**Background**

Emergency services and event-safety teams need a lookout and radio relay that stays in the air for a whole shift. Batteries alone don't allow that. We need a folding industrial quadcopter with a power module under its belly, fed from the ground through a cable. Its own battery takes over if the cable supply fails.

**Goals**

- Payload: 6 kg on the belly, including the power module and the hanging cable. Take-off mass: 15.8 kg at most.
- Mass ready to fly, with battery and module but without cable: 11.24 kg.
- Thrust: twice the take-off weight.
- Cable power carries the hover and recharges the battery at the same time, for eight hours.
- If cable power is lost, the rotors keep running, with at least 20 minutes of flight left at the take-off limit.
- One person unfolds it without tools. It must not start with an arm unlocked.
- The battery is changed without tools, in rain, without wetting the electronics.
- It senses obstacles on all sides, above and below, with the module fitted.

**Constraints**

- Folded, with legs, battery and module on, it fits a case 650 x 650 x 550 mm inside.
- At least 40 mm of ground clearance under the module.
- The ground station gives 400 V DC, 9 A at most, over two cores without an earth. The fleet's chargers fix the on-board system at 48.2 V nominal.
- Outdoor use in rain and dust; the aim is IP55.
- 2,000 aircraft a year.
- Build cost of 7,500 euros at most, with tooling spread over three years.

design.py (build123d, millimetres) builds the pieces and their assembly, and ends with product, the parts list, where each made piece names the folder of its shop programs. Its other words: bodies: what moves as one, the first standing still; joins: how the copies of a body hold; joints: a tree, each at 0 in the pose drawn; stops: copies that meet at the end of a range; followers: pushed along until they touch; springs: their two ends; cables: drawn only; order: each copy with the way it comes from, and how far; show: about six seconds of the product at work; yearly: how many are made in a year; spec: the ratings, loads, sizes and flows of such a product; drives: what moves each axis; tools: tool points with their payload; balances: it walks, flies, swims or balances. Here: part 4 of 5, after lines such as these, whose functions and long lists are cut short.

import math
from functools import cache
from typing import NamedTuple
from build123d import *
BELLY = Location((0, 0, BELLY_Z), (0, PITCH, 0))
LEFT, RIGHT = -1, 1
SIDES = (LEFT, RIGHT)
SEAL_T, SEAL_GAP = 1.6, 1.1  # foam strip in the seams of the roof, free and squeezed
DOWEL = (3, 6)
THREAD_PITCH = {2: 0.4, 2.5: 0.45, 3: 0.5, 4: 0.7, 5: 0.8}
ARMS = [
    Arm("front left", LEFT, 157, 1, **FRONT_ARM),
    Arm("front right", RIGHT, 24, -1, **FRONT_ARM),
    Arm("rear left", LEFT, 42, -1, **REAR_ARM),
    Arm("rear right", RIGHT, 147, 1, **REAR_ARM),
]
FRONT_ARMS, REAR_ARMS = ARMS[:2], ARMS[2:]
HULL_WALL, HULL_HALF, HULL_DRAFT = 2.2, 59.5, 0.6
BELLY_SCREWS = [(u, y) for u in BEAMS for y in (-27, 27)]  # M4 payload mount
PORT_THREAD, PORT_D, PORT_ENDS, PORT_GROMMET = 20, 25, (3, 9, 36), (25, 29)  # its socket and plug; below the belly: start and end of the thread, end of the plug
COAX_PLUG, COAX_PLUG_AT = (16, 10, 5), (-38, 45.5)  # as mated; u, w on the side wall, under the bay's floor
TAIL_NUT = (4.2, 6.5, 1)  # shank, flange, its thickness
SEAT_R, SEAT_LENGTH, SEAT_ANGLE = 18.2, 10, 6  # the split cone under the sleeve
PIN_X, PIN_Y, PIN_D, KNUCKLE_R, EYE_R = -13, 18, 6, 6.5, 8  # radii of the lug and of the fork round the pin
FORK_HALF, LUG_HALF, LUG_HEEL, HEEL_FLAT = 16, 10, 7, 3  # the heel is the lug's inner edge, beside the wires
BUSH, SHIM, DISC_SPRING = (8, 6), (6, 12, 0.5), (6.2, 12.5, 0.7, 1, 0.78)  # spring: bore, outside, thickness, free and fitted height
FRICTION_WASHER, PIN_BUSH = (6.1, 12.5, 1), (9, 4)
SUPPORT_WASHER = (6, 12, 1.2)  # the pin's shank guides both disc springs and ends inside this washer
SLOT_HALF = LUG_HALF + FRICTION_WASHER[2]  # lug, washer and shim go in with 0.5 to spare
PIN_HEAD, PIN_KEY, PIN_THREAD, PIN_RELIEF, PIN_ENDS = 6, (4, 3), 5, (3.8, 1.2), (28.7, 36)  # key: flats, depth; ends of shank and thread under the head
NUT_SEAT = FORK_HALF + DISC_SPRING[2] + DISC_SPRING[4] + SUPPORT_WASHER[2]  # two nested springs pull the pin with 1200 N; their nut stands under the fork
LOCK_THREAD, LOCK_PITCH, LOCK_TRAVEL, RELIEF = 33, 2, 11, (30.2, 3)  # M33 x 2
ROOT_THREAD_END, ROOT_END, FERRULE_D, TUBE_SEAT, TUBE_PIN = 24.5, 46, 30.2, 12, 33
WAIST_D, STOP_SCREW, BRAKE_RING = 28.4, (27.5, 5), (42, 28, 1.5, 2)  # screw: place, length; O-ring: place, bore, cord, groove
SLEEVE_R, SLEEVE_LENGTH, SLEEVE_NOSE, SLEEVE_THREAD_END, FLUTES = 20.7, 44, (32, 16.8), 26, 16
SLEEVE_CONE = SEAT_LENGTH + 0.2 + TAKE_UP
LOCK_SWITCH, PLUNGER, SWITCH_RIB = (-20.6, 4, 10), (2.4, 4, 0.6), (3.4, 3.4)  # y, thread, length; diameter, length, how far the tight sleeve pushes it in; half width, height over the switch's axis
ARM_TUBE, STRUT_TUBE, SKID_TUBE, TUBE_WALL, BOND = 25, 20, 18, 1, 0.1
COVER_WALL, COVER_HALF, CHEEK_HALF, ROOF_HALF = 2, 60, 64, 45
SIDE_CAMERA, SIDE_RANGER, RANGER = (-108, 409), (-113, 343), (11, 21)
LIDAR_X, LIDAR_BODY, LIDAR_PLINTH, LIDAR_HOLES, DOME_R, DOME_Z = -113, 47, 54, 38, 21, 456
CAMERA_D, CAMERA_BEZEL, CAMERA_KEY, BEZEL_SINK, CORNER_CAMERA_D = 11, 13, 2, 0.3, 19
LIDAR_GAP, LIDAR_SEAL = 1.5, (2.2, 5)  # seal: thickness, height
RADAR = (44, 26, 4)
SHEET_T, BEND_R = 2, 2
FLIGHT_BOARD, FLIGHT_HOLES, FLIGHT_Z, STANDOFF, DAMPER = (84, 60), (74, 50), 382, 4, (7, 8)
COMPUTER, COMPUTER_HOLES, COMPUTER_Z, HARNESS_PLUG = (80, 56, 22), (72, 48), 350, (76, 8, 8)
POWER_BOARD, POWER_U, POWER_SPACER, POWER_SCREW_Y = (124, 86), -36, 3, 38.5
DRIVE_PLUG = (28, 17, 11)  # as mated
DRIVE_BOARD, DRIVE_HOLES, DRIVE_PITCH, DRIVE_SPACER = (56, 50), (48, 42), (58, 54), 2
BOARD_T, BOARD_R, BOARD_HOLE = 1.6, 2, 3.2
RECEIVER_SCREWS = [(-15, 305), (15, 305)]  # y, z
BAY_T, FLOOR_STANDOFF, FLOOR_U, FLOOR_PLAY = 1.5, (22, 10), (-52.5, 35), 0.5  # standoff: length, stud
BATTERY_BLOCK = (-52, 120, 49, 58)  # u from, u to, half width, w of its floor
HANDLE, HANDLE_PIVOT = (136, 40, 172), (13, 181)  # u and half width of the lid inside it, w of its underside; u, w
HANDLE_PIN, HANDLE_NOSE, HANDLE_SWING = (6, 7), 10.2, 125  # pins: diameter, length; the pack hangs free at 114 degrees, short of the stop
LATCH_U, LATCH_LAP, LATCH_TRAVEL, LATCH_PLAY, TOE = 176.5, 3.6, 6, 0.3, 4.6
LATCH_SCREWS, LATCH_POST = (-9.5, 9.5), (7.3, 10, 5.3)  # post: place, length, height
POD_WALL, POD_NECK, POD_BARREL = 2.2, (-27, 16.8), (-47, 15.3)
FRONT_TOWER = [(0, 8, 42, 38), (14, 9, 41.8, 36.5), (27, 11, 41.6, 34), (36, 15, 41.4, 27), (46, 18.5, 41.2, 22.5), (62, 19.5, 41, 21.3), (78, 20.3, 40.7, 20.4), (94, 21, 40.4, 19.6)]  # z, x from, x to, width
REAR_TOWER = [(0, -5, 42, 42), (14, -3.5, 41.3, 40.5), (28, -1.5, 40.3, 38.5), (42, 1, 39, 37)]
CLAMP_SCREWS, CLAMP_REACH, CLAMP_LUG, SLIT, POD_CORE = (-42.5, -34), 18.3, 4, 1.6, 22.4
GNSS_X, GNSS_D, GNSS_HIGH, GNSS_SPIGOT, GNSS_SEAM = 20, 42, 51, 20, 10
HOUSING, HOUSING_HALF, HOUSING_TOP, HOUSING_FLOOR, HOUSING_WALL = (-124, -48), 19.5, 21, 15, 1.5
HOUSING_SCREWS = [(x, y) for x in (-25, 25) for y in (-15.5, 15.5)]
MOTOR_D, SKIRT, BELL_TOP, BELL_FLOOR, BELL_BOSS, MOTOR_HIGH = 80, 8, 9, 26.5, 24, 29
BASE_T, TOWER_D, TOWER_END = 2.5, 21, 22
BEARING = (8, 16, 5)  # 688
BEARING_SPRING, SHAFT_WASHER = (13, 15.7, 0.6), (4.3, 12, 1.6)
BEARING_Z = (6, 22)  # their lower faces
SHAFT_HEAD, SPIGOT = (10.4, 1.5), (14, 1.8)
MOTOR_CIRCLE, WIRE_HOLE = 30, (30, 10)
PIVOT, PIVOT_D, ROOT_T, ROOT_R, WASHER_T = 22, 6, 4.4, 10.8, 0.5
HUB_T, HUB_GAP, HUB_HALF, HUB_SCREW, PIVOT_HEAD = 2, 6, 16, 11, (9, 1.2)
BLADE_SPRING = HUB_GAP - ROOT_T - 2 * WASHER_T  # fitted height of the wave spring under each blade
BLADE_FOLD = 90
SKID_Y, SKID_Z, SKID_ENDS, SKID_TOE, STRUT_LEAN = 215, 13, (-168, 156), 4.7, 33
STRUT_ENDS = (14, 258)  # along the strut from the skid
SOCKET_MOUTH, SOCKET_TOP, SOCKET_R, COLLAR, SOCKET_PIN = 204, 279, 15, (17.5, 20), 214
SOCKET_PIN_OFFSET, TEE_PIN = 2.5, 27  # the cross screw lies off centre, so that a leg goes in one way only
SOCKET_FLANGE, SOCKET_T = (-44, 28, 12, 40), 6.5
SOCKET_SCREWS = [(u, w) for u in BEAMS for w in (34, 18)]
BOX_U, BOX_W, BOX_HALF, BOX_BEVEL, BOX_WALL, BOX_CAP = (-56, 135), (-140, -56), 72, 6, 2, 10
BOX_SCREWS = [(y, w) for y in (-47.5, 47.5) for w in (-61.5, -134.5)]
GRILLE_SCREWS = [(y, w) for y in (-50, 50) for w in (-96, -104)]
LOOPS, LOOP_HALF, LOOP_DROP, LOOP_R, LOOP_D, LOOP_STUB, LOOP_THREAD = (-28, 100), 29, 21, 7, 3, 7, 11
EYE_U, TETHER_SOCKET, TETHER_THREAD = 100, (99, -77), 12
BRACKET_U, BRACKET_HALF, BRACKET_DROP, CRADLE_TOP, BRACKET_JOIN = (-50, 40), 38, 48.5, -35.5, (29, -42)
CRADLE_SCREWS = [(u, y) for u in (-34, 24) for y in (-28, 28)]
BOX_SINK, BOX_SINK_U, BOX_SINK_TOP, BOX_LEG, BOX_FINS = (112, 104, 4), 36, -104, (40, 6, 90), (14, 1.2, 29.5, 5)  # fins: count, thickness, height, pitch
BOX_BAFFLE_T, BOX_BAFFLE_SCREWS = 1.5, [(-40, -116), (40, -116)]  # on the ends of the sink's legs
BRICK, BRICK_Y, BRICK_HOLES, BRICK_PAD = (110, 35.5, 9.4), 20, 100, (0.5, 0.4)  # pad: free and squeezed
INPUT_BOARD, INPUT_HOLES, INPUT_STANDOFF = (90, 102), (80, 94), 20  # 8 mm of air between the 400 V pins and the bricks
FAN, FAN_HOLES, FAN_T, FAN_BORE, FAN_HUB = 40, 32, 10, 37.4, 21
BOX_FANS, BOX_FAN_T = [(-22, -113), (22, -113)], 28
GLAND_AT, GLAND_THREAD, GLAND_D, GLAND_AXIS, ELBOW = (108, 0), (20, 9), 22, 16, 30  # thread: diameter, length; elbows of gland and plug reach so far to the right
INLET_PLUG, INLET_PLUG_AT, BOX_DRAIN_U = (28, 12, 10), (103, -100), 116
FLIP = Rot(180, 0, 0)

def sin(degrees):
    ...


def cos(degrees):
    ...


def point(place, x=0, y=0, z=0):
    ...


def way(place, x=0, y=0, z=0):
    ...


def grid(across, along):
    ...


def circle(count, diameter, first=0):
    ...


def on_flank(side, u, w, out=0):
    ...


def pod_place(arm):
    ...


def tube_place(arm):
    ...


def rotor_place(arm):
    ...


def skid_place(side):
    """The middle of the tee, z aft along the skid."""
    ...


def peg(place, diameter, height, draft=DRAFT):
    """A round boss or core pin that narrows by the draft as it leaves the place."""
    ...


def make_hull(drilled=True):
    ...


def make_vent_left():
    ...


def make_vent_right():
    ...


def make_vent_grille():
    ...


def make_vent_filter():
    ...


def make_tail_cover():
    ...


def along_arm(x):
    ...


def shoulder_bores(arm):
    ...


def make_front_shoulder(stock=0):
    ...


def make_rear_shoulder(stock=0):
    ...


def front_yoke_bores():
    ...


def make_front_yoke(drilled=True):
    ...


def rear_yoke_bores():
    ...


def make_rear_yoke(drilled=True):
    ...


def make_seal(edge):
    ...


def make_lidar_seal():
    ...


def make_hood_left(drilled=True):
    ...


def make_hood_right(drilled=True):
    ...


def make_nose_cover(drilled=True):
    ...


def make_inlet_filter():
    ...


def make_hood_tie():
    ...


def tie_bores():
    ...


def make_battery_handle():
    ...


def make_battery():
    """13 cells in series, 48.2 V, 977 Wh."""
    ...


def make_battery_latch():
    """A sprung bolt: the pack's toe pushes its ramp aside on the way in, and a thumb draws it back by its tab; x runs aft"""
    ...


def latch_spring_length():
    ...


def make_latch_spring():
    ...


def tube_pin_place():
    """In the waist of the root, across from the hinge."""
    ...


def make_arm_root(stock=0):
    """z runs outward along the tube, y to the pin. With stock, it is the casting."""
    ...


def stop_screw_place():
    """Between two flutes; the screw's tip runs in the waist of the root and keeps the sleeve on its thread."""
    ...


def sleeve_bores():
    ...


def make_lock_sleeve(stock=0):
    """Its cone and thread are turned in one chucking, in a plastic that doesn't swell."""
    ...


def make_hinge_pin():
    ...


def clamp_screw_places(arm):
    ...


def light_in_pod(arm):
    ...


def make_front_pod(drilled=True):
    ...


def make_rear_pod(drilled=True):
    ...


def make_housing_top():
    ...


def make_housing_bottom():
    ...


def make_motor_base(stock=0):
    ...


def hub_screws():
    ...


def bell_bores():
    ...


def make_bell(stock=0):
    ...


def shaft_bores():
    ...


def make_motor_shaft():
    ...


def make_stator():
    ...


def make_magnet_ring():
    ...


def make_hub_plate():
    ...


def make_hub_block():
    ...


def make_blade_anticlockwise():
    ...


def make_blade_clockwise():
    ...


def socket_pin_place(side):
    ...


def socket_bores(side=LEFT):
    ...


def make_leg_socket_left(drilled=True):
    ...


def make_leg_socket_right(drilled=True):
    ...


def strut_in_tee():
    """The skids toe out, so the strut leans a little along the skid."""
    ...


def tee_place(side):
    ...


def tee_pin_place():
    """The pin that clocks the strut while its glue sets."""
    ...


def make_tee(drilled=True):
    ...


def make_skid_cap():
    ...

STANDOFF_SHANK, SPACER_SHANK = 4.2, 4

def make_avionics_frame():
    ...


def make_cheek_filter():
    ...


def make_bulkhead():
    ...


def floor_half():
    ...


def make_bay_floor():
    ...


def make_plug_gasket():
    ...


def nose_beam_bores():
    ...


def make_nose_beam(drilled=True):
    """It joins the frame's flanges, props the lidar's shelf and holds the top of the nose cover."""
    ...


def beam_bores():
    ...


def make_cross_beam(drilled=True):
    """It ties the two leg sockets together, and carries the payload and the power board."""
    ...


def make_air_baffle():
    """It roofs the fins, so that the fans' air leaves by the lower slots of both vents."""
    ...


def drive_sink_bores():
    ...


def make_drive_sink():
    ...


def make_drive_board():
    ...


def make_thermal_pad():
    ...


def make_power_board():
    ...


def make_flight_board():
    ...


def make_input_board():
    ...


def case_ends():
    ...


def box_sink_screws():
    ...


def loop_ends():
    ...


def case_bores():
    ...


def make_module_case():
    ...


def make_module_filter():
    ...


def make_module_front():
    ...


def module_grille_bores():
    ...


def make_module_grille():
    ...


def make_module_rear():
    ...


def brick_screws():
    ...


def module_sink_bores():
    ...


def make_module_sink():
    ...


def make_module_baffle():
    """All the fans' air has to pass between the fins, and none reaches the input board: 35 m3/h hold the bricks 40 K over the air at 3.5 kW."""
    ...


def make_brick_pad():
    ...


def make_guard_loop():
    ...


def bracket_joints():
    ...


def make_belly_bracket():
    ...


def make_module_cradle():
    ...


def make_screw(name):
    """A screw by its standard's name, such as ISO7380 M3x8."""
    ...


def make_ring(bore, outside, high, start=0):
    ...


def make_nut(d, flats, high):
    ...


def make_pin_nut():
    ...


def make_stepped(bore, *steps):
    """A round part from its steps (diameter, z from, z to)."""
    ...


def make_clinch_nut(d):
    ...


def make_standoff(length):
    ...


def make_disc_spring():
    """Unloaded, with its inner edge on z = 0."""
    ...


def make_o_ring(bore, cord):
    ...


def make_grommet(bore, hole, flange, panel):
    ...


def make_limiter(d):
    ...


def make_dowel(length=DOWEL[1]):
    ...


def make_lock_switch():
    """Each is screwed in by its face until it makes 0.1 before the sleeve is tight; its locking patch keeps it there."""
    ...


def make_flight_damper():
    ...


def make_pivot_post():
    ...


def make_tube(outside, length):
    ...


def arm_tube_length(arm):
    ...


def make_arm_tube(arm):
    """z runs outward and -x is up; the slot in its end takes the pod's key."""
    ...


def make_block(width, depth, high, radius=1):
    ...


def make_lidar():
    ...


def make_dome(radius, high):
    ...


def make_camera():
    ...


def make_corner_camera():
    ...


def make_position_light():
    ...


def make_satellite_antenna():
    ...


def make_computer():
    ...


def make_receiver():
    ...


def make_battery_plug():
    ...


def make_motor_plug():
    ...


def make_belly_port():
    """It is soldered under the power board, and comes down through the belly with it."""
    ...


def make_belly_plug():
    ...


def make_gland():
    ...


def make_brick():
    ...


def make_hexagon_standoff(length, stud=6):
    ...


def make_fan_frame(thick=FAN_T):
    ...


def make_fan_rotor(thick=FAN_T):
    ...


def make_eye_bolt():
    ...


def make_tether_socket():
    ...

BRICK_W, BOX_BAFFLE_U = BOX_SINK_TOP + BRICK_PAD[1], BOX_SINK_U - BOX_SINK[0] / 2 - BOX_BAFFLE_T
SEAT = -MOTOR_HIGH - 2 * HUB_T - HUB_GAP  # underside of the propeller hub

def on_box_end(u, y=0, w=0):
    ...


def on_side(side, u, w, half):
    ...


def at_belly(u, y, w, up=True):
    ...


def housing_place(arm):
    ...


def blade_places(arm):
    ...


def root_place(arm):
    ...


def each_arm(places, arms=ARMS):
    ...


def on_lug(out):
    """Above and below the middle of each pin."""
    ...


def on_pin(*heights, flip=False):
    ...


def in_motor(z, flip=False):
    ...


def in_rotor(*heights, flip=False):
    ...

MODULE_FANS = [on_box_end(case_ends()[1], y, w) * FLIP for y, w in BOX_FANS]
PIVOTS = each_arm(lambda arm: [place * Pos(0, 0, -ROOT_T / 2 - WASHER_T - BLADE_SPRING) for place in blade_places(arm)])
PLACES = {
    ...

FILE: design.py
    "Socket screw": [BELLY * on_flank(side, u, w, SOCKET_T) for side in SIDES for u, w in SOCKET_SCREWS],
    "Strut screw": [socket_pin_place(side) * Pos(0, 0, COLLAR[0]) for side in SIDES],
    "Strut": [tee_place(side) * strut_in_tee() * Pos(0, 0, STRUT_ENDS[0]) for side in SIDES],
    "Tee": [tee_place(side) for side in SIDES],
    "Tee pin": [tee_place(side) * tee_pin_place() * Pos(0, 0, -DOWEL[1]) for side in SIDES],
    "Skid": [skid_place(side) * Pos(0, 0, SKID_ENDS[0]) for side in SIDES],
    "Skid cap": [skid_place(side) * Pos(0, 0, end) * (FLIP if end < 0 else Location()) for side in SIDES for end in SKID_ENDS],
    # arms
    "Arm root": [root_place(arm) for arm in ARMS],
    "Lock sleeve": [root_place(arm) for arm in ARMS],
    "Stop screw": [root_place(arm) * stop_screw_place() for arm in ARMS],
    "Brake ring": [root_place(arm) * Pos(0, 0, BRAKE_RING[0]) for arm in ARMS],
    "Tube pin": [root_place(arm) * tube_pin_place() * Pos(0, 0, -DOWEL[1] - 0.15) for arm in ARMS],
    "Hinge bush": on_lug(LUG_HALF - BUSH[1] - 0.1),
    "Hinge shim": on_pin(LUG_HALF),
    "Disc spring": on_pin(-FORK_HALF - DISC_SPRING[3], -FORK_HALF - DISC_SPRING[3] - DISC_SPRING[2]),
    "Friction washer": on_pin(-SLOT_HALF),
    "Hinge pin": on_pin(LUG_HALF + SHIM[2]),
    "Pin bush": on_pin(-(FORK_HALF + SLOT_HALF - PIN_BUSH[1]) / 2, flip=True),
    "Support washer": on_pin(-NUT_SEAT),
    "Pin nut": on_pin(-NUT_SEAT, flip=True),
    "Front tube": [tube_place(arm) * along_arm(TUBE_SEAT - arm.reach) for arm in FRONT_ARMS],
    "Rear tube": [tube_place(arm) * along_arm(TUBE_SEAT - arm.reach) for arm in REAR_ARMS],
    "Front pod": [pod_place(arm) for arm in FRONT_ARMS],
    "Rear pod": [pod_place(arm) for arm in REAR_ARMS],
    "Clamp screw": each_arm(lambda arm: [pod_place(arm) * place for place in clamp_screw_places(arm)]),
    "Clamp nut": each_arm(lambda arm: [pod_place(arm) * place * Pos(0, 0, -SLIT - 2 * CLAMP_LUG) * FLIP for place in clamp_screw_places(arm)]),
    "Position light": [pod_place(arm) * light_in_pod(arm) for arm in ARMS],
    "Satellite antenna": [pod_place(arm) * Pos(GNSS_X, 0, REAR_TOWER[-1][0]) for arm in REAR_ARMS],
    "Post antenna": [pod_place(arm) * Pos(sum(FRONT_TOWER[-1][1:3]) / 2, 0, FRONT_TOWER[-1][0] - POD_WALL) * FLIP for arm in FRONT_ARMS],
    "Housing top": [housing_place(arm) for arm in FRONT_ARMS],
    "Housing bottom": [housing_place(arm) * FLIP for arm in FRONT_ARMS],
    "Arm antenna": [housing_place(arm) * Pos(0, 0, HOUSING_TOP - HOUSING_WALL) * FLIP for arm in FRONT_ARMS],
    "Housing screw": each_arm(lambda arm: [housing_place(arm) * FLIP * Pos(x, y, 3) for x, y in HOUSING_SCREWS], FRONT_ARMS),
    "Motor insert": each_arm(lambda arm: [pod_place(arm) * Pos(x, y, 0) * FLIP for x, y in circle(4, MOTOR_CIRCLE, 45)]),
    "Motor screw": each_arm(lambda arm: [pod_place(arm) * Pos(x, y, -BASE_T) * FLIP for x, y in circle(4, MOTOR_CIRCLE, 45)]),
    "Motor base": in_motor(0),
    "Motor grommet": [pod_place(arm) * Pos(WIRE_HOLE[0], 0, 0) for arm in ARMS],
    "Stator": in_motor(0),
    "Bearing outer ring": in_rotor(*(-z for z in BEARING_Z)),
    "Bearing inner ring": in_rotor(*(-z for z in BEARING_Z)),
    "Motor shaft": in_rotor(0),
    "Bell": in_rotor(0),
    "Magnet ring": in_rotor(0),
    "Bearing spacer": in_rotor(BEARING[2] - BEARING_Z[1]),
    "Bearing spring": in_rotor(-BEARING_Z[0] - BEARING_SPRING[2]),
    "Shaft washer": in_rotor(-MOTOR_HIGH - SPIGOT[1], flip=True),
    "Shaft screw": in_rotor(-MOTOR_HIGH - SPIGOT[1] - SHAFT_WASHER[2], flip=True),
    "Hub plate": in_rotor(-MOTOR_HIGH - HUB_T, SEAT),
    "Hub block": in_rotor(SEAT + HUB_T),
    "Pivot sleeve": [place * Pos(0, 0, -HUB_T) for place in PIVOTS],
    "Pivot screw": [place * Pos(0, 0, -HUB_T) * FLIP for place in PIVOTS],
    "Blade spring": PIVOTS,
    "Blade washer": each_arm(lambda arm: [place * Pos(0, 0, z) for place in blade_places(arm) for z in (ROOT_T / 2, -ROOT_T / 2 - WASHER_T)]),
    "Blade anticlockwise": each_arm(blade_places, [arm for arm in ARMS if arm.spin > 0]),
    "Blade clockwise": each_arm(blade_places, [arm for arm in ARMS if arm.spin < 0]),
    "Hub screw": each_arm(lambda arm: [rotor_place(arm) * Pos(x, y, SEAT) * FLIP for x, y in hub_screws()]),
    # tether module
    "Belly bracket": [BELLY],
    "Belly screw": [at_belly(u, y, -SHEET_T, False) for u, y in BELLY_SCREWS],
    "Bracket nut": [on_box_end(u + out * -SHEET_T, y, w) * (FLIP if out > 0 else Location()) for u, out in zip(BRACKET_U, (-1, 1)) for y, w in bracket_joints()],
    "Bracket screw": [on_box_end(u + out * SHEET_T, y, w) * (FLIP if out < 0 else Location()) for u, out in zip(BRACKET_U, (-1, 1)) for y, w in bracket_joints()],
    "Module cradle": [BELLY],
    "Cradle screw": [at_belly(u, y, BOX_W[1] + SHEET_T) for u, y in CRADLE_SCREWS],
    "Module nut": [*(at_belly(u, y, BOX_W[1] - BOX_WALL, False) for u, y in CRADLE_SCREWS), at_belly(EYE_U, 0, BOX_W[0] + BOX_WALL)],
    "Module case": [BELLY],
    "Gland": [at_belly(*GLAND_AT, BOX_W[1])],
    "Gland nut": [at_belly(*GLAND_AT, BOX_W[1] - BOX_WALL, False)],
    "Module front": [BELLY],
    "Module grille": [on_box_end(BOX_U[0] + BOX_WALL)],
    "Module filter": [on_box_end(case_ends()[0])],
    "Grille screw": [on_box_end(BOX_U[0], y, w) * FLIP for y, w in GRILLE_SCREWS],
    "Module rear": [on_box_end(case_ends()[1])],
    "Front screw": [on_box_end(BOX_U[0], y, w) * FLIP for y, w in BOX_SCREWS],
    "Case screw": [*(on_box_end(BOX_U[1], y, w) for y, w in BOX_SCREWS), *(at_belly(u, y, BOX_W[0], False) for u, y in box_sink_screws())],
    "Module fan frame": MODULE_FANS,
    "Module fan rotor": MODULE_FANS,
    "Fan screw": [place * Pos(x, y, -SHEET_T) * FLIP for place in MODULE_FANS for x, y in grid(FAN_HOLES, FAN_HOLES)],
    "Fan nut": [place * Pos(x, y, BOX_FAN_T) for place in MODULE_FANS for x, y in grid(FAN_HOLES, FAN_HOLES)],
    "Module sink": [at_belly(BOX_SINK_U, 0, BOX_SINK_TOP, False)],
    "Module baffle": [on_box_end(BOX_BAFFLE_U)],
    "Baffle screw": [on_box_end(BOX_BAFFLE_U, y, w) * FLIP for y, w in BOX_BAFFLE_SCREWS],
    "Brick pad": [at_belly(BOX_SINK_U, side * BRICK_Y, BOX_SINK_TOP) for side in SIDES],
    "Converter brick": [at_belly(BOX_SINK_U, side * BRICK_Y, BRICK_W) for side in SIDES],
    "Brick screw": [at_belly(BOX_SINK_U + u, y, BRICK_W + BRICK[2]) for u, y in brick_screws()],
    "Input standoff": [at_belly(BOX_SINK_U + u, y, BOX_SINK_TOP) for u, y in grid(*INPUT_HOLES)],
    "Input board": [at_belly(BOX_SINK_U, 0, BOX_SINK_TOP + INPUT_STANDOFF)],
    "Input screw": [at_belly(BOX_SINK_U + u, y, BOX_SINK_TOP + INPUT_STANDOFF + BOARD_T) for u, y in grid(*INPUT_HOLES)],
    "Guard loop": [at_belly(u, 0, BOX_W[0]) for u in LOOPS],
    "Loop nut": [*(at_belly(u, y, BOX_W[0], False) for u, y in loop_ends()), *(at_belly(u, y, BOX_W[0] + BOX_WALL) for u, y in loop_ends())],
    "Tether eye": [at_belly(EYE_U, 0, BOX_W[0], False)],
    "Tether socket": [on_side(LEFT, *TETHER_SOCKET, BOX_HALF)],
    "Socket nut": [on_side(LEFT, *TETHER_SOCKET, BOX_HALF - BOX_WALL) * FLIP],
    "Inlet plug": [on_side(LEFT, *INLET_PLUG_AT, BOX_HALF - BOX_WALL) * FLIP],
}
SCREWS = {
    "Shoulder screw": "ISO4762 M3x10", "Sink screw": "ISO4762 M3x12", "Drive screw": "ISO7380 M3x8", "Floor screw": "ISO7380 M3x6", "Bulkhead screw": "ISO7380 M3x6", "Flight screw": "ISO7380 M3x5", "Input screw": "ISO7380 M3x6",
    "Computer screw": "ISO7380 M3x6", "Nose fan screw": "ISO4762 M3x16", "Receiver screw": "ISO7380 M3x8", "Chin screw": "ISO7380 M4x8", "Side screw": "ISO7380 M3x10",
    "Cover screw": "ISO7380 M3x6", "Lidar screw": "ISO4762 M3x20", "Vent screw": "TAPPING 2.2x6.5", "Yoke screw": "ISO7380 M3x10", "Tail screw": "ISO7380 M3x16",
    "Socket screw": "ISO7380 M4x16", "Strut screw": "ISO7380 M4x35", "Clamp screw": "ISO4762 M3x12", "Housing screw": "TAPPING 2.2x9.5", "Motor screw": "ISO4762 M3x8",
    "Shaft screw": "ISO7380 M4x10", "Hub screw": "ISO7380 M4x16", "Belly screw": "ISO4762 M4x20", "Bracket screw": "ISO7380 M4x8", "Cradle screw": "ISO7380 M4x8",
    "Grille screw": "ISO7045 M2x4", "Front screw": "ISO7380 M3x16", "Case screw": "ISO7380 M3x8", "Fan screw": "ISO4762 M3x35", "Brick screw": "ISO7380 M3x14", "Baffle screw": "ISO7380 M3x6",
    "Shelf screw": "ISO7380 M3x8", "Brow screw": "ISO4762 M3x12", "Hood screw": "ISO7380 M3x10", "Drive fan screw": "ISO4762 M3x25", "Pivot screw": "ISO7380 M4x6",
}


def placed(piece, shape=None):
    return [place * (shape or make_screw(SCREWS[piece])) for place in PLACES[piece]]


@cache
def make_strut():
    with BuildPart() as strut:
        add(make_tube(STRUT_TUBE, STRUT_ENDS[1] - STRUT_ENDS[0]))
        add(peg(Pos(-STRUT_TUBE, SOCKET_PIN_OFFSET, SOCKET_PIN - STRUT_ENDS[0]) * Rot(0, 90, 0), 4.2, 2 * STRUT_TUBE, 0), mode=Mode.SUBTRACT)
        add(peg(Pos(0, 0, TEE_PIN - STRUT_ENDS[0]) * Rot(0, 90, 0), DOWEL[0] + 0.3, STRUT_TUBE, 0), mode=Mode.SUBTRACT)
    return strut.part


if __name__ == "__main__":
    assembly = Compound(children=[
        *placed("Hull", make_hull()),  # Hull
        *placed("Front yoke", make_front_yoke()),  # Front yoke
        *placed("Rear yoke", make_rear_yoke()),  # Rear yoke
        *placed("Front shoulder", make_front_shoulder()),  # Front shoulder
        *placed("Rear shoulder", make_rear_shoulder()),  # Rear shoulder
        *placed("Shoulder screw"),  # Shoulder screw
        *placed("Shoulder dowel", make_dowel()),  # Shoulder dowel
        *placed("Nose cover", make_nose_cover()),  # Nose cover
        *placed("Hood left", make_hood_left()),  # Hood left
        *placed("Hood right", make_hood_right()),  # Hood right
        *placed("Hood tie", make_hood_tie()),  # Hood tie
        *placed("Nose seal", make_seal("nose")),  # Nose seal
        *placed("Bay seal", make_seal("bay")),  # Bay seal
        *placed("Roof seal", make_seal("roof")),  # Roof seal
        *placed("Lidar seal", make_lidar_seal()),  # Lidar seal
        *placed("Inlet filter", make_inlet_filter()),  # Inlet filter
        *placed("Vent left", make_vent_left()),  # Vent left
        *placed("Vent right", make_vent_right()),  # Vent right
        *placed("Vent grille", make_vent_grille()),  # Vent grille
        *placed("Vent filter", make_vent_filter()),  # Vent filter
        *placed("Tail cover", make_tail_cover()),  # Tail cover
        *placed("Avionics frame", make_avionics_frame()),  # Avionics frame
        *placed("Nose beam", make_nose_beam()),  # Nose beam
        *placed("Shelf screw"),  # Shelf screw
        *placed("Brow insert", make_ring(3, 4, 5, -5)),  # Brow insert
        *placed("Brow screw"),  # Brow screw
        *placed("Cross beam", make_cross_beam()),  # Cross beam
        *placed("Drive sink", make_drive_sink()),  # Drive sink
        *placed("Air baffle", make_air_baffle()),  # Air baffle
        *placed("Drive fan screw"),  # Drive fan screw
        *placed("Thermal pad", make_thermal_pad()),  # Thermal pad
        *placed("Drive spacer", make_ring(BOARD_HOLE, 6, DRIVE_SPACER)),  # Drive spacer
        *placed("Sink spacer", make_stepped(BOARD_HOLE, (SPACER_SHANK + 0.03, -3.5, 0), (6, 0, DRIVE_SPACER))),  # Sink spacer
        *placed("Drive board", make_drive_board()),  # Drive board
        *placed("Power board", make_power_board()),  # Power board
        *placed("Flight board", make_flight_board()),  # Flight board
        *placed("Flight damper", make_flight_damper()),  # Flight damper
        *placed("Battery plug", make_battery_plug()),  # Battery plug
        *placed("Drive plug", make_block(*DRIVE_PLUG)),  # Drive plug
        *placed("Battery", make_battery()),  # Battery
        *placed("Battery handle", make_battery_handle()),  # Battery handle
        *placed("Battery latch", make_battery_latch()),  # Battery latch
        *placed("Latch spring", make_latch_spring()),  # Latch spring
        *placed("Latch post", make_dowel(LATCH_POST[1])),  # Latch post
        *placed("Latch screw", make_stepped(0, (3, -5, 0), (4, 0, 3), (7, 3, 5.5))),  # Latch screw
        *placed("Computer", make_computer()),  # Computer
        *placed("Harness plug", make_block(*HARNESS_PLUG)),  # Harness plug
        *placed("Satellite receiver", make_receiver()),  # Satellite receiver
        *placed("Fan frame", make_fan_frame()),  # Fan frame
        *placed("Fan rotor", make_fan_rotor()),  # Fan rotor
        *placed("Lidar", make_lidar()),  # Lidar
        *placed("Lidar dome", make_dome(DOME_R, DOME_R)),  # Lidar dome
        *placed("Camera", make_camera()),  # Camera
        *placed("Camera lens", make_dome(4.6, 1.8)),  # Camera lens
        *placed("Corner camera", make_corner_camera()),  # Corner camera
        *placed("Corner lens", make_dome(6, 2.5)),  # Corner lens
        *placed("Ranger", make_block(*RANGER, 8, 2)),  # Ranger
        *placed("Belly lamp", make_stepped(0, (CAMERA_D, -9, 0.5))),  # Belly lamp
        *placed("Radar", make_block(*RADAR)),  # Radar
        *placed("Lock sensor", make_lock_switch()),  # Lock sensor
        *placed("Lock plunger", make_stepped(0, (PLUNGER[0], -PLUNGER[1], 0))),  # Lock plunger
        *placed("Motor plug", make_motor_plug()),  # Motor plug
        *placed("Coax plug", make_block(*COAX_PLUG)),  # Coax plug
        *placed("Belly port", make_belly_port()),  # Belly port
        *placed("Belly plug", make_belly_plug()),  # Belly plug
        *placed("Port grommet", make_grommet(PORT_THREAD, *PORT_GROMMET, HULL_WALL)),  # Port grommet
        *placed("Sink insert", make_ring(3, 4, 5, -5)),  # Sink insert
        *placed("Sink screw"),  # Sink screw
        *placed("Drive screw"),  # Drive screw
        *placed("Power spacer", make_ring(BOARD_HOLE, 6, POWER_SPACER)),  # Power spacer
        *placed("Floor standoff", make_hexagon_standoff(*FLOOR_STANDOFF)),  # Floor standoff
        *placed("Bay floor", make_bay_floor()),  # Bay floor
        *placed("Floor screw"),  # Floor screw
        *placed("Floor seal", make_block(COVER_WALL, 2 * floor_half() - 0.5, SEAL_T, 0)),  # Floor seal
        *placed("Plug gasket", make_plug_gasket()),  # Plug gasket
        *placed("Bulkhead", make_bulkhead()),  # Bulkhead
        *placed("Bulkhead screw"),  # Bulkhead screw
        *placed("Cheek filter", make_cheek_filter()),  # Cheek filter
        *placed("Frame nut", make_clinch_nut(3)),  # Frame nut
        *placed("Flight standoff", make_standoff(STANDOFF + SHEET_T)),  # Flight standoff
        *placed("Flight screw"),  # Flight screw
        *placed("Computer screw"),  # Computer screw
        *placed("Nose fan screw"),  # Nose fan screw
        *placed("Receiver screw"),  # Receiver screw
        *placed("Chin screw"),  # Chin screw
        *placed("Chin limiter", make_limiter(4)),  # Chin limiter
        *placed("Side limiter", make_limiter(3)),  # Side limiter
        *placed("Side screw"),  # Side screw
        *placed("Cover screw"),  # Cover screw
        *placed("Hood screw"),  # Hood screw
        *placed("Lidar screw"),  # Lidar screw
        *placed("Vent screw"),  # Vent screw
        *placed("Yoke screw"),  # Yoke screw
        *placed("Tail screw"),  # Tail screw
        *placed("Tail nut", make_stepped(3, (TAIL_NUT[0], -2, 0), (TAIL_NUT[1], 0, TAIL_NUT[2]))),  # Tail nut
        *placed("Leg socket left", make_leg_socket_left()),  # Leg socket left
        *placed("Leg socket right", make_leg_socket_right()),  # Leg socket right
        *placed("Socket screw"),  # Socket screw
        *placed("Strut screw"),  # Strut screw
        *placed("Strut", make_strut()),  # Strut
        *placed("Tee", make_tee()),  # Tee
        *placed("Tee pin", make_dowel()),  # Tee pin
        *placed("Skid", make_tube(SKID_TUBE, SKID_ENDS[1] - SKID_ENDS[0])),  # Skid
        *placed("Skid cap", make_skid_cap()),  # Skid cap
        *placed("Arm root", make_arm_root()),  # Arm root
        *placed("Lock sleeve", make_lock_sleeve()),  # Lock sleeve
        *placed("Stop screw", make_stepped(0, (3, -STOP_SCREW[1], 0))),  # Stop screw
        *placed("Brake ring", make_o_ring(*BRAKE_RING[1:3])),  # Brake ring
        *placed("Tube pin", make_dowel()),  # Tube pin
        *placed("Hinge bush", make_ring(PIN_D, *BUSH)),  # Hinge bush
        *placed("Hinge shim", make_ring(*SHIM)),  # Hinge shim
        *placed("Disc spring", make_disc_spring()),  # Disc spring
        *placed("Friction washer", make_ring(*FRICTION_WASHER)),  # Friction washer
        *placed("Hinge pin", make_hinge_pin()),  # Hinge pin
        *placed("Pin bush", make_ring(PIN_D, *PIN_BUSH)),  # Pin bush
        *placed("Support washer", make_ring(*SUPPORT_WASHER)),  # Support washer
        *placed("Pin nut", make_pin_nut()),  # Pin nut
        *placed("Front tube", make_arm_tube(FRONT_ARMS[0])),  # Front tube
        *placed("Rear tube", make_arm_tube(REAR_ARMS[0])),  # Rear tube
        *placed("Front pod", make_front_pod()),  # Front pod
        *placed("Rear pod", make_rear_pod()),  # Rear pod
        *placed("Clamp screw"),  # Clamp screw
        *placed("Clamp nut", make_nut(3, 5.5, 2.4)),  # Clamp nut
        *placed("Position light", make_position_light()),  # Position light
        *placed("Satellite antenna", make_satellite_antenna()),  # Satellite antenna
        *placed("Post antenna", make_block(8, 8, 52, 3)),  # Post antenna
        *placed("Housing top", make_housing_top()),  # Housing top
        *placed("Housing bottom", make_housing_bottom()),  # Housing bottom
        *placed("Arm antenna", make_block(40, 16, 3)),  # Arm antenna
        *placed("Housing screw"),  # Housing screw
        *placed("Motor insert", make_ring(3, 4, 5, -5)),  # Motor insert
        *placed("Motor screw"),  # Motor screw
        *placed("Motor base", make_motor_base()),  # Motor base
        *placed("Motor grommet", make_stepped(7, (12, -BASE_T - 1, -BASE_T), (WIRE_HOLE[1], -BASE_T, 0), (12, 0, 1))),  # Motor grommet
        *placed("Stator", make_stator()),  # Stator
        *placed("Bearing outer ring", make_ring(11, BEARING[1], BEARING[2])),  # Bearing outer ring
        *placed("Bearing inner ring", make_ring(BEARING[0], 10.6, BEARING[2])),  # Bearing inner ring
        *placed("Motor shaft", make_motor_shaft()),  # Motor shaft
        *placed("Bell", make_bell()),  # Bell
        *placed("Magnet ring", make_magnet_ring()),  # Magnet ring
        *placed("Bearing spacer", make_ring(8.1, 10, BEARING_Z[1] - BEARING_Z[0] - BEARING[2])),  # Bearing spacer
        *placed("Bearing spring", make_ring(*BEARING_SPRING)),  # Bearing spring
        *placed("Shaft washer", make_ring(*SHAFT_WASHER)),  # Shaft washer
        *placed("Shaft screw"),  # Shaft screw
        *placed("Hub plate", make_hub_plate()),  # Hub plate
        *placed("Hub block", make_hub_block()),  # Hub block
        *placed("Pivot sleeve", make_pivot_post()),  # Pivot sleeve
        *placed("Pivot screw"),  # Pivot screw
        *placed("Blade spring", make_ring(PIVOT_D + 0.2, 12, BLADE_SPRING)),  # Blade spring
        *placed("Blade washer", make_ring(PIVOT_D + 0.2, 16, WASHER_T)),  # Blade washer
        *placed("Blade anticlockwise", make_blade_anticlockwise()),  # Blade anticlockwise
        *placed("Blade clockwise", make_blade_clockwise()),  # Blade clockwise
        *placed("Hub screw"),  # Hub screw
        *placed("Belly bracket", make_belly_bracket()),  # Belly bracket
        *placed("Belly screw"),  # Belly screw
        *placed("Bracket nut", make_clinch_nut(4)),  # Bracket nut
        *placed("Bracket screw"),  # Bracket screw
        *placed("Module cradle", make_module_cradle()),  # Module cradle
        *placed("Cradle screw"),  # Cradle screw
        *placed("Module nut", make_nut(4, 7, 3.2)),  # Module nut
        *placed("Module case", make_module_case()),  # Module case
        *placed("Gland", make_gland()),  # Gland
        *placed("Gland nut", make_nut(GLAND_THREAD[0], 26, 6)),  # Gland nut
        *placed("Module front", make_module_front()),  # Module front
        *placed("Module grille", make_module_grille()),  # Module grille
        *placed("Module filter", make_module_filter()),  # Module filter
        *placed("Grille screw"),  # Grille screw
        *placed("Module rear", make_module_rear()),  # Module rear
        *placed("Front screw"),  # Front screw
        *placed("Case screw"),  # Case screw
        *placed("Module fan frame", make_fan_frame(BOX_FAN_T)),  # Module fan frame
        *placed("Module fan rotor", make_fan_rotor(BOX_FAN_T)),  # Module fan rotor
        *placed("Fan screw"),  # Fan screw
        *placed("Fan nut", make_nut(3, 5.5, 2.4)),  # Fan nut
        *placed("Module sink", make_module_sink()),  # Module sink
        *placed("Module baffle", make_module_baffle()),  # Module baffle
        *placed("Baffle screw"),  # Baffle screw
        *placed("Brick pad", make_brick_pad()),  # Brick pad
        *placed("Converter brick", make_brick()),  # Converter brick
        *placed("Brick screw"),  # Brick screw
        *placed("Input standoff", make_hexagon_standoff(INPUT_STANDOFF)),  # Input standoff
        *placed("Input board", make_input_board()),  # Input board
        *placed("Input screw"),  # Input screw
        *placed("Guard loop", make_guard_loop()),  # Guard loop
        *placed("Loop nut", make_nut(3, 5.5, 1.5)),  # Loop nut
        *placed("Tether eye", make_eye_bolt()),  # Tether eye
        *placed("Tether socket", make_tether_socket()),  # Tether socket
        *placed("Socket nut", make_nut(TETHER_THREAD, 18, 6)),  # Socket nut
        *placed("Inlet plug", make_block(*INLET_PLUG)),  # Inlet plug
    ])


# The product

GREY, BLACK, SILVER = "#6c6e6d", "#262728", "#c9cacc"
NYLON, BLEND, DIE_CAST, SHEET, PROFILE = "PA6-GF30", "PC-ABS", "aluminium A380", "aluminium 5052-H32", "aluminium 6063-T6"


def thread(male, d, start, end, pitch=None):
    return {"male": male, "d": d, "pitch": pitch or THREAD_PITCH[d], "from": list(start), "to": list(end)}


def tapped(holes):
    air = {"tap": 1, "blind tap": 0}  # a through hole begins and ends outside the metal
    return [thread(False, hole.d, point(hole.place, z=-air[hole.finish]), point(hole.place, z=air[hole.finish] - hole.depth)) for hole in holes if hole.finish in air]


def made(material, finish, **more):
    return {"material": material, "finish": finish, **more}


def unit(name, material, finish, grams, **more):
    return {"bought": name, "material": material, "finish": finish, "grams": grams, **more}


def carbon(outside, length):
    """Its maker cuts it to length, and slots or drills it."""
    return unit(f"carbon fibre tube {outside} x {outside - 2 * TUBE_WALL} x {length:g}", "carbon fibre and epoxy", "#2c2d2e plastic", round(0.0049 * (outside - TUBE_WALL) * length))


MADE = {
    "Hull": made(NYLON, f"{GREY} plastic"),
    "Front yoke": made(DIE_CAST, f"{GREY} paint", threads=tapped(front_yoke_bores())),
    "Rear yoke": made(DIE_CAST, f"{GREY} paint", threads=tapped(rear_yoke_bores())),
    "Front shoulder": made(DIE_CAST, f"{GREY} paint", threads=tapped(shoulder_bores(FRONT_ARMS[0]))),
    "Rear shoulder": made(DIE_CAST, f"{GREY} paint", threads=tapped(shoulder_bores(REAR_ARMS[0]))),
    "Nose cover": made(BLEND, f"{GREY} plastic"),
    "Hood left": made(BLEND, f"{GREY} plastic"),
    "Hood right": made(BLEND, f"{GREY} plastic"),
    "Hood tie": made("aluminium 6061-T6", "aluminium", threads=tapped(tie_bores())),
    "Inlet filter": made("foam", "black foam"),
    "Vent left": made(BLEND, f"{GREY} plastic"),
    "Vent right": made(BLEND, f"{GREY} plastic"),
    "Vent grille": made("ABS", f"{BLACK} plastic"),
    "Vent filter": made("foam", "black foam"),
    "Tail cover": made(BLEND, f"{GREY} plastic"),
    "Avionics frame": made(SHEET, "black anodised"),
    "Nose beam": made("aluminium 6061-T6", "aluminium", threads=tapped(nose_beam_bores())),
    "Cross beam": made("aluminium 6061-T6", "aluminium", threads=tapped(beam_bores())),
    "Drive sink": made(PROFILE, "black anodised", threads=tapped(drive_sink_bores())),
    "Air baffle": made("PC", "black plastic"),
    "Thermal pad": made("silicone", "grey silicone"),
    "Drive board": made("FR4", "green"),
    "Power board": made("FR4", "green"),
    "Flight board": made("FR4", "green"),
    "Input board": made("FR4", "green"),
    "Battery latch": made("acetal (POM)", f"{BLACK} plastic"),
    "Latch spring": made("stainless steel 304", "stainless steel"),
    "Leg socket left": made(DIE_CAST, "#3c3d3e paint", threads=tapped(socket_bores())),
    "Leg socket right": made(DIE_CAST, "#3c3d3e paint", threads=tapped(socket_bores(RIGHT))),
    "Tee": made(NYLON, f"{BLACK} plastic"),
    "Skid cap": made("rubber EPDM", "black rubber"),
    "Arm root": made(DIE_CAST, f"{BLACK} paint", threads=[thread(True, LOCK_THREAD, (0, 0, SEAT_LENGTH + 0.2 + RELIEF[1]), (0, 0, ROOT_THREAD_END), LOCK_PITCH)]),
    "Lock sleeve": made("PBT-GF30", "#5a5c5b plastic", threads=[thread(False, LOCK_THREAD, (0, 0, SLEEVE_CONE), (0, 0, SLEEVE_THREAD_END), LOCK_PITCH), *tapped(sleeve_bores())]),
    "Hinge pin": made("stainless steel 420", "stainless steel", threads=[thread(True, PIN_THREAD, (0, 0, -PIN_ENDS[0] - PIN_RELIEF[1]), (0, 0, -PIN_ENDS[1]))]),
    "Front pod": made(NYLON, f"{BLACK} plastic"),
    "Rear pod": made(NYLON, f"{BLACK} plastic"),
    "Housing top": made(BLEND, f"{BLACK} plastic"),
    "Housing bottom": made(BLEND, f"{BLACK} plastic"),
    "Motor base": made(DIE_CAST, f"{BLACK} paint"),
    "Bell": made(DIE_CAST, f"{BLACK} paint", threads=tapped(bell_bores())),
    "Motor shaft": made("stainless steel 420", "stainless steel", threads=tapped(shaft_bores())),
    "Hub plate": made("aluminium 7075-T6", "black anodised"),
    "Hub block": made("aluminium 6061-T6", "black anodised"),
    "Blade anticlockwise": made(NYLON, "#1d1e1f plastic"),
    "Blade clockwise": made(NYLON, "#1d1e1f plastic"),
    "Belly bracket": made(SHEET, "aluminium"),
    "Module cradle": made(SHEET, "black anodised"),
    "Module case": made(PROFILE, "aluminium", threads=tapped(case_bores())),
    "Module front": made(DIE_CAST, f"{SILVER} paint"),
    "Module grille": made(SHEET, "black anodised", threads=tapped(module_grille_bores())),
    "Module filter": made("foam", "black foam"),
    "Module rear": made(SHEET, "aluminium"),
    "Module sink": made(PROFILE, "aluminium", threads=tapped(module_sink_bores())),
    "Guard loop": made("stainless steel 304", "stainless steel", threads=[thread(True, 3, (0, y, LOOP_STUB), (0, y, LOOP_STUB - LOOP_THREAD)) for y in (-LOOP_HALF, LOOP_HALF)]),
    "Module baffle": made("PC", "black plastic"),
    "Brick pad": made("silicone", "grey silicone"),
    "Bulkhead": made(BLEND, f"{BLACK} plastic"),
    "Bay floor": made("PC", "black plastic"),
    "Plug gasket": made("foam", "black foam"),
    "Cheek filter": made("foam", "black foam"),
}
MOTOR_SET = "frameless outrunner motor 70 x 12, 24 slots, 28 poles, 110 KV, 54 V 40 A"
FAN_UNIT, LIDAR_UNIT = "axial fan 40 x 40 x 10 with sealed brushless motor, 12 V 1 W, 11 m3/h", "dome lidar 360 degrees, 12 V 6.5 W"
MODULE_FAN_UNIT = "axial fan 40 x 40 x 28 with sealed brushless motor, 12 V 4.7 W, 32 m3/h, 375 Pa"
CAMERA_UNIT, CORNER_UNIT = "fisheye camera module 11 mm, 5 V 0.5 W", "fisheye camera in sealed housing 19 mm, 5 V 0.5 W"

BATTERY_UNIT = "lithium-ion battery pack 13S 48.2 V 20.25 Ah 977 Wh, with protection board, thermistors, fuse, SMBus gauge, power switch, floating socket and folding handle"
COMPUTER_UNIT = "vision and radio computer module with heat sink and two keyed harness plugs, 12 V 20 W, and a separate 12 V inlet for its sensors"
LOCK_UNIT = "sealed precision plunger switch, adjustable M4 body with locking patch, with lead and plug, 5 V 10 mA, makes 0.5 mm in, 2 mm stroke"
SEAL_STRIP = f"self-adhesive foam sealing strip {COVER_WALL} x {SEAL_T}"
DOWEL_PIN = {"bought": f"ISO2338 {DOWEL[0]}x{DOWEL[1]}"}
BOUGHT = {
    "Battery": unit(BATTERY_UNIT, "lithium-ion cells in PC-ABS", f"{GREY} plastic", 4660),
    "Battery handle": unit(BATTERY_UNIT, "PA6-GF30", f"{GREY} plastic", 60),
    "Battery plug": unit("blade battery connector, 4 blades, 150 A, and 4 signal pins", "PBT and copper", "black plastic", 32),
    "Drive plug": unit("right-angle board plug and socket, keyed, 2 poles 45 A and 2 signal poles", "PA6 and brass", "yellow plastic", 7),
    "Latch post": {"bought": f"ISO2338 {DOWEL[0]}x{LATCH_POST[1]}"},
    "Latch screw": unit("shoulder screw 4 x 3, M3, stainless", "stainless steel", "blackened stainless steel", 1.3, threads=[thread(True, 3, (0, 0, 0), (0, 0, -5))]),
    "Computer": unit(COMPUTER_UNIT, "aluminium", "black anodised", 130,
                     threads=[*(thread(False, 3, (x, y, 0), (x, y, 6)) for x, y in grid(*COMPUTER_HOLES)), *(thread(False, 3, (x, y, COMPUTER[2]), (x, y, COMPUTER[2] - 8)) for x, y in grid(FAN_HOLES, FAN_HOLES))]),
    "Harness plug": unit(COMPUTER_UNIT, "PA6 and brass", "black plastic", 5),
    "Satellite receiver": unit("two-antenna RTK receiver module, 5 V 1.5 W", "aluminium", "aluminium", 38, threads=[thread(False, 3, (y, 0, 0), (y, 0, 7)) for y, _ in RECEIVER_SCREWS]),
    "Fan frame": unit(FAN_UNIT, "pbt, glass-filled", "black plastic", 10),
    "Fan rotor": unit(FAN_UNIT, "pbt, glass-filled", "dark grey plastic", 7),
    "Module fan frame": unit(MODULE_FAN_UNIT, "pbt, glass-filled", "black plastic", 36),
    "Module fan rotor": unit(MODULE_FAN_UNIT, "pbt, glass-filled", "dark grey plastic", 17),
    "Lidar": unit(LIDAR_UNIT, "aluminium", f"{GREY} paint", 110),
    "Lidar dome": unit(LIDAR_UNIT, "PC", "#c4d6d2 plastic", 35),
    "Camera": unit(CAMERA_UNIT, "aluminium", "black anodised", 3),
    "Camera lens": unit(CAMERA_UNIT, "glass", "#9cc4bc plastic", 0.3),
    "Corner camera": unit(CORNER_UNIT, "PC", f"{GREY} plastic", 8),
    "Corner lens": unit(CORNER_UNIT, "glass", "black plastic", 0.5),
    "Ranger": unit("infrared ranger module, 5 V 0.5 W", "PC", "black plastic", 3),
    "Belly lamp": unit("landing lamp and ranger module, 12 V 2 W", "PC", "white plastic", 3),
    "Radar": unit("millimetre-wave radar module, 5 V 2 W", "FR4", "black plastic", 12),
    "Lock sensor": unit(LOCK_UNIT, "stainless steel", "stainless steel", 0.7, threads=[thread(True, LOCK_SWITCH[1], (0, 0, 0), (0, 0, -LOCK_SWITCH[2]))]),
    "Lock plunger": unit(LOCK_UNIT, "stainless steel", "stainless steel", 0.2),
    "Motor plug": unit("round motor plug and socket, keyed and sealed, 3 poles 30 A, 60 A peak, and a clip-in insert of 2 poles 2 A", "PA6 and brass", "black plastic", 8),
    "Coax plug": unit("two-way coaxial plug and socket, keyed, 50 ohm, 6 GHz", "PA6 and brass", "black plastic", 2),
    "Belly port": unit("circular board socket, keyed, 2 poles 80 A and 4 poles 2 A", "PA6 and brass", "black plastic", 20, threads=[thread(True, PORT_THREAD, (0, 0, PORT_ENDS[0]), (0, 0, PORT_ENDS[1]), 1)]),
    "Belly plug": unit("circular elbow cable plug with coupling ring, keyed and sealed, 2 poles 80 A and 4 poles 2 A", "PA6 and brass", "black plastic", 20, threads=[thread(False, PORT_THREAD, (0, 0, PORT_ENDS[0]), (0, 0, PORT_ENDS[1]), 1)]),
    "Port grommet": unit(f"rubber grommet for a {PORT_GROMMET[0]} mm hole, {PORT_GROMMET[0]} x {PORT_THREAD}, 2 mm panel", "rubber", "black rubber", 2),
    "Inlet plug": unit("cable plug and socket, keyed, touch-proof and sealed, 2 poles, 600 V 15 A", "PA6 and brass", "black plastic", 5),
    "Nose seal": unit(SEAL_STRIP, "EPDM foam", "black foam", 0.1),
    "Bay seal": unit(SEAL_STRIP, "EPDM foam", "black foam", 0.1),
    "Roof seal": unit(SEAL_STRIP, "EPDM foam", "black foam", 0.1),
    "Floor seal": unit(SEAL_STRIP, "EPDM foam", "black foam", 0.1),
    "Lidar seal": unit(f"self-adhesive foam sealing strip {LIDAR_SEAL[1]} x {LIDAR_SEAL[0]}", "EPDM foam", "black foam", 0.3),
    "Flight damper": unit(f"vibration damper {DAMPER[0]} x {DAMPER[1]}, M3 stud and M3 insert, silicone 30 Shore A", "silicone and brass", "black silicone", 0.9,
                          threads=[thread(True, 3, (0, 0, 0), (0, 0, -5)), thread(False, 3, (0, 0, DAMPER[1]), (0, 0, DAMPER[1] - 4))]),
    "Side limiter": unit("flanged compression limiter for M3, knurled, 6 x 3.2 x 3.3", "stainless steel", "blackened stainless steel", 0.6),
    "Chin limiter": unit("flanged compression limiter for M4, knurled, 7 x 4.3 x 2.9", "stainless steel", "blackened stainless steel", 0.7),
    "Shoulder dowel": DOWEL_PIN,
    "Tube pin": DOWEL_PIN,
    "Tee pin": DOWEL_PIN,
    "Gland": unit("elbow cable gland M20 x 1.5 with sealing ring, for 10 to 14 mm cable, IP68", "PA6", "black plastic", 16, threads=[thread(True, GLAND_THREAD[0], (0, 0, 0), (0, 0, -GLAND_THREAD[1]), 1.5)]),
    "Gland nut": unit("lock nut M20 x 1.5 for a cable gland", "PA6", "black plastic", 2, threads=[thread(False, GLAND_THREAD[0], (0, 0, 0), (0, 0, 6), 1.5)]),
    "Motor grommet": unit("rubber grommet for a 10 mm hole, 10 x 7, 2.5 mm panel", "rubber", "black rubber", 0.3),
    "Sink insert": {"bought": "INSERT M3x5"},
    "Motor insert": {"bought": "INSERT M3x5"},
    "Brow insert": {"bought": "INSERT M3x5"},
    "Bracket nut": {"bought": "CLINCH M4"},
    "Frame nut": {"bought": "CLINCH M3"},
    "Power spacer": unit(f"round spacer M3 x {POWER_SPACER}, bore 3.2, outside 6, nylon", "PA6", "white plastic", 0.1),
    "Drive spacer": unit(f"round spacer M3 x {DRIVE_SPACER}, bore 3.2, outside 6, nylon", "PA6", "white plastic", 0.05),
    "Sink spacer": unit(f"press-in spacer for M3, bore 3.2, collar 6 x {DRIVE_SPACER}, knurled shank {SPACER_SHANK} x 3.5", "brass", "brass", 0.5),
    "Floor standoff": unit(f"hexagon standoff M3 x {FLOOR_STANDOFF[0]}, male and female, stud {FLOOR_STANDOFF[1]}, aluminium", "aluminium", "aluminium", 1.6,
                           threads=[thread(True, 3, (0, 0, 0), (0, 0, -FLOOR_STANDOFF[1])), thread(False, 3, (0, 0, FLOOR_STANDOFF[0]), (0, 0, FLOOR_STANDOFF[0] - 6))]),
    "Flight standoff": {"bought": f"STANDOFF M3x{STANDOFF + SHEET_T}"},
    "Tail nut": unit("flanged press-in insert M3, knurled, 4.2 x 3", "brass", "brass", 0.3, threads=[thread(False, 3, (0, 0, -2), (0, 0, TAIL_NUT[2]))]),
    "Clamp nut": {"bought": "ISO4032 M3", "finish": "blackened steel"},
    "Fan nut": {"bought": "ISO4032 M3"},
    "Module nut": {"bought": "ISO4032 M4"},
    "Loop nut": {"bought": "ISO4035 M3"},
    "Socket nut": {"bought": f"ISO4035 M{TETHER_THREAD}x1"},
    "Strut": carbon(STRUT_TUBE, STRUT_ENDS[1] - STRUT_ENDS[0]),
    "Skid": carbon(SKID_TUBE, SKID_ENDS[1] - SKID_ENDS[0]),
    "Front tube": carbon(ARM_TUBE, arm_tube_length(FRONT_ARMS[0])),
    "Rear tube": carbon(ARM_TUBE, arm_tube_length(REAR_ARMS[0])),
    "Hinge bush": unit("wrapped composite bush 6 x 8 x 6", "steel lined with bronze and PTFE", "zinc steel", 1),
    "Hinge shim": unit("shim ring 6 x 12 x 0.5, steel, DIN 988", "steel", "steel", 0.3),
    "Disc spring": unit("disc spring washer 12.5 x 6.2 x 0.7, free height 1, 600 N at 0.78", "stainless steel 301", "stainless steel", 0.5, flexible=True),
    "Friction washer": unit("thrust washer 6.1 x 12.5 x 1, phosphor bronze", "phosphor bronze", "bronze", 0.8),
    "Pin bush": unit("sintered bronze bush 6 x 9 x 4", "sintered bronze", "bronze", 1),
    "Support washer": unit("support washer 6 x 12 x 1.2, hardened stainless, DIN 988", "stainless steel 420", "stainless steel", 0.8),
    "Pin nut": {"bought": f"ISO7040 M{PIN_THREAD}", "finish": "blackened stainless steel"},
    "Stop screw": {"bought": f"ISO4026 M3x{STOP_SCREW[1]}", "finish": "blackened stainless steel"},
    "Brake ring": {"bought": f"ORING {BRAKE_RING[1]}x{BRAKE_RING[2]}"},
    "Position light": unit("LED position light, 12 V 1 W", "PC", "#e4e6e6 plastic", 2),
    "Satellite antenna": unit("helical RTK antenna 42 x 51", "ASA", f"{BLACK} plastic", 24),
    "Post antenna": unit("dipole antenna 2.4 and 5.8 GHz", "FR4", "black plastic", 4),
    "Arm antenna": unit("patch antenna 2.4 and 5.8 GHz", "FR4", "green plastic", 4),
    "Stator": unit(MOTOR_SET, "copper on silicon steel", "copper", 175),
    "Magnet ring": unit(MOTOR_SET, "NdFeB N40SH on steel", "steel", 68),
    "Bearing outer ring": {"bought": "BEARING 688"},  # of C3 clearance
    "Bearing inner ring": {"bought": "BEARING 688"},
    "Bearing spacer": unit("spacer sleeve 10 x 8.1 x 11", "stainless steel", "stainless steel", 2.3),
    "Bearing spring": unit("wave spring 13 x 15.7 x 0.15, free height 1.6, 20 N/mm", "stainless steel", "stainless steel", 0.07, flexible=True),
    "Shaft washer": unit("heavy washer 4.3 x 12 x 1.6, DIN 7349", "stainless steel", "stainless steel", 1.2),
    "Pivot sleeve": unit("headed sleeve nut M4, 6 x 10", "stainless steel", "stainless steel", 1.9, threads=[thread(False, 4, (0, 0, 0), (0, 0, 2 * HUB_T + HUB_GAP - 1))]),
    "Blade spring": unit("wave spring 6.2 x 12 x 0.2, free height 1.3, 40 N/mm", "stainless steel", "stainless steel", 0.13, flexible=True),
    "Blade washer": unit("ptfe washer 6.2 x 16 x 0.5", "PTFE", "white plastic", 0.2),
    "Converter brick": unit("isolated regulated converter 400 V to 42 - 54.4 V by its trim input, 1750 W, with current limit and thermal cut-out", "aluminium", "black anodised", 145),
    "Input standoff": unit(f"hexagon standoff M3 x {INPUT_STANDOFF}, male and female, nylon", "PA6", "white plastic", 0.6, threads=[thread(True, 3, (0, 0, 0), (0, 0, -6)), thread(False, 3, (0, 0, INPUT_STANDOFF), (0, 0, INPUT_STANDOFF - 6))]),
    "Tether eye": unit("eye bolt M4, 40 kg", "stainless steel", "stainless steel", 5, threads=[thread(True, 4, (0, 0, 0), (0, 0, -8))]),
    "Tether socket": unit("circular panel socket, 2 poles, 500 V 10 A, with cap", "PA6", "black plastic", 9, threads=[thread(True, TETHER_THREAD, (0, 0, 0), (0, 0, -14), 1)]),
    **{piece: {"bought": name, "finish": "stainless steel" if piece in ("Front screw", "Grille screw") else "blackened stainless steel"} for piece, name in SCREWS.items()},
}
PIECES = {**{piece: {"folder": piece.lower().replace(" ", "_"), **entry} for piece, entry in MADE.items()}, **BOUGHT}


ONLY_ON = {
    **dict.fromkeys(("Front shoulder", "Front tube", "Front pod", "Post antenna", "Housing top", "Housing bottom", "Arm antenna", "Housing screw", "Coax plug"), FRONT_ARMS),
    **dict.fromkeys(("Rear shoulder", "Rear tube", "Rear pod", "Satellite antenna"), REAR_ARMS),
    "Blade anticlockwise": [arm for arm in ARMS if arm.spin > 0],
    "Blade clockwise": [arm for arm in ARMS if arm.spin < 0],
}
SHOULDERS, TUBES, PODS, BLADES = ("Front shoulder", "Rear shoulder"), ("Front tube", "Rear tube"), ("Front pod", "Rear pod"), ("Blade anticlockwise", "Blade clockwise")
UPWARD, AFT = way(BELLY, z=1), way(BELLY, x=1)
UNLOCKED = 360 * LOCK_TRAVEL / LOCK_PITCH
BATTERY_LIFT = 110
THRUST = 78  # N from each rotor: twice its share of the 15.8 kg take-off mass


def copies(*pieces):
    return [f"{piece}-{k + 1}" for piece in pieces for k in range(len(PLACES[piece]))]


def of(arm, *pieces):
    """The copies of these pieces that belong to one arm."""
    found = []
    for piece in pieces:
        owners = ONLY_ON.get(piece, ARMS)
        if arm in owners:
            each, k = len(PLACES[piece]) // len(owners), owners.index(arm)
            found += copies(piece)[k * each:(k + 1) * each]
    return found


def place_of(copy):
    piece, number = copy.rsplit("-", 1)
    return PLACES[piece][int(number) - 1]


def xyz(vector):
    return [round(v, 5) for v in vector]


def joint(name, kind, on, place, **more):
    """A joint about or along the place's z; its body has the joint's name."""
    return {"name": name, "type": kind, "on": on, "moves": name, "at": xyz(place.position), "axis": xyz(way(place, z=1)), **more}


def stowed(arm):
    """Propeller turned and both blades folded to lie under the arm."""
    inward = math.degrees(math.atan2(-arm.side * cos(arm.sweep), -sin(arm.sweep))) - arm.side * 9 * (arm in FRONT_ARMS)  # clear of the leg
    turn = (arm.spin * (inward - 90 - arm.blade_angle) + 180) % 360 - 180
    return {f"{arm.name} rotor": round(turn), f"{arm.name} blade 1": BLADE_FOLD, f"{arm.name} blade 2": -BLADE_FOLD}


bodies = {"frame": ["Hull-1"], "battery": ["Battery-1"], "handle": ["Battery handle-1"], "latch": ["Battery latch-1"]}
joints = [
    joint("latch", "slide", "frame", place_of("Latch spring-1"), range=[0, LATCH_TRAVEL]),
    joint("battery", "slide", "frame", at_belly(POWER_U, 0, BATTERY_BLOCK[3]), range=[0, BATTERY_LIFT], after={"latch": LATCH_TRAVEL}, comes_out=True, holds_by="hand"),
    joint("handle", "hinge", "battery", on_side(LEFT, *HANDLE_PIVOT, 0), range=[0, HANDLE_SWING], holds_by="hand"),
]
stops = [{"joint": "battery", "at": 0, "between": ["Battery-1", "Hull-1"]}, *({"joint": "handle", "at": at, "between": ["Battery handle-1", "Battery-1"]} for at in (0, HANDLE_SWING)),
         *({"joint": "latch", "at": at, "between": ["Battery latch-1", "Latch screw-1"]} for at in (0, LATCH_TRAVEL))]
springs = [{"copy": "Latch spring-1", "from": ["latch", xyz(point(place_of("Latch spring-1")))], "to": ["frame", xyz(point(place_of("Latch spring-1"), z=latch_spring_length()))]}]
drives, followers = [], []
FAN_JOINTS = ("nose fan", "front drive fan", "rear drive fan", "left module fan", "right module fan")
FAN_PARTS = list(zip(copies("Fan frame", "Module fan frame"), copies("Fan rotor", "Module fan rotor")))
for fan, (frame, rotor) in zip(FAN_JOINTS, FAN_PARTS):
    bodies[fan] = [rotor]
    joints.append(joint(fan, "hinge", "frame", place_of(rotor)))
    drives.append({"joint": fan, "by": [frame, rotor], "rated": 0.001, "peak": 0.002, "speed": 96000 if "module" in fan else 36000})
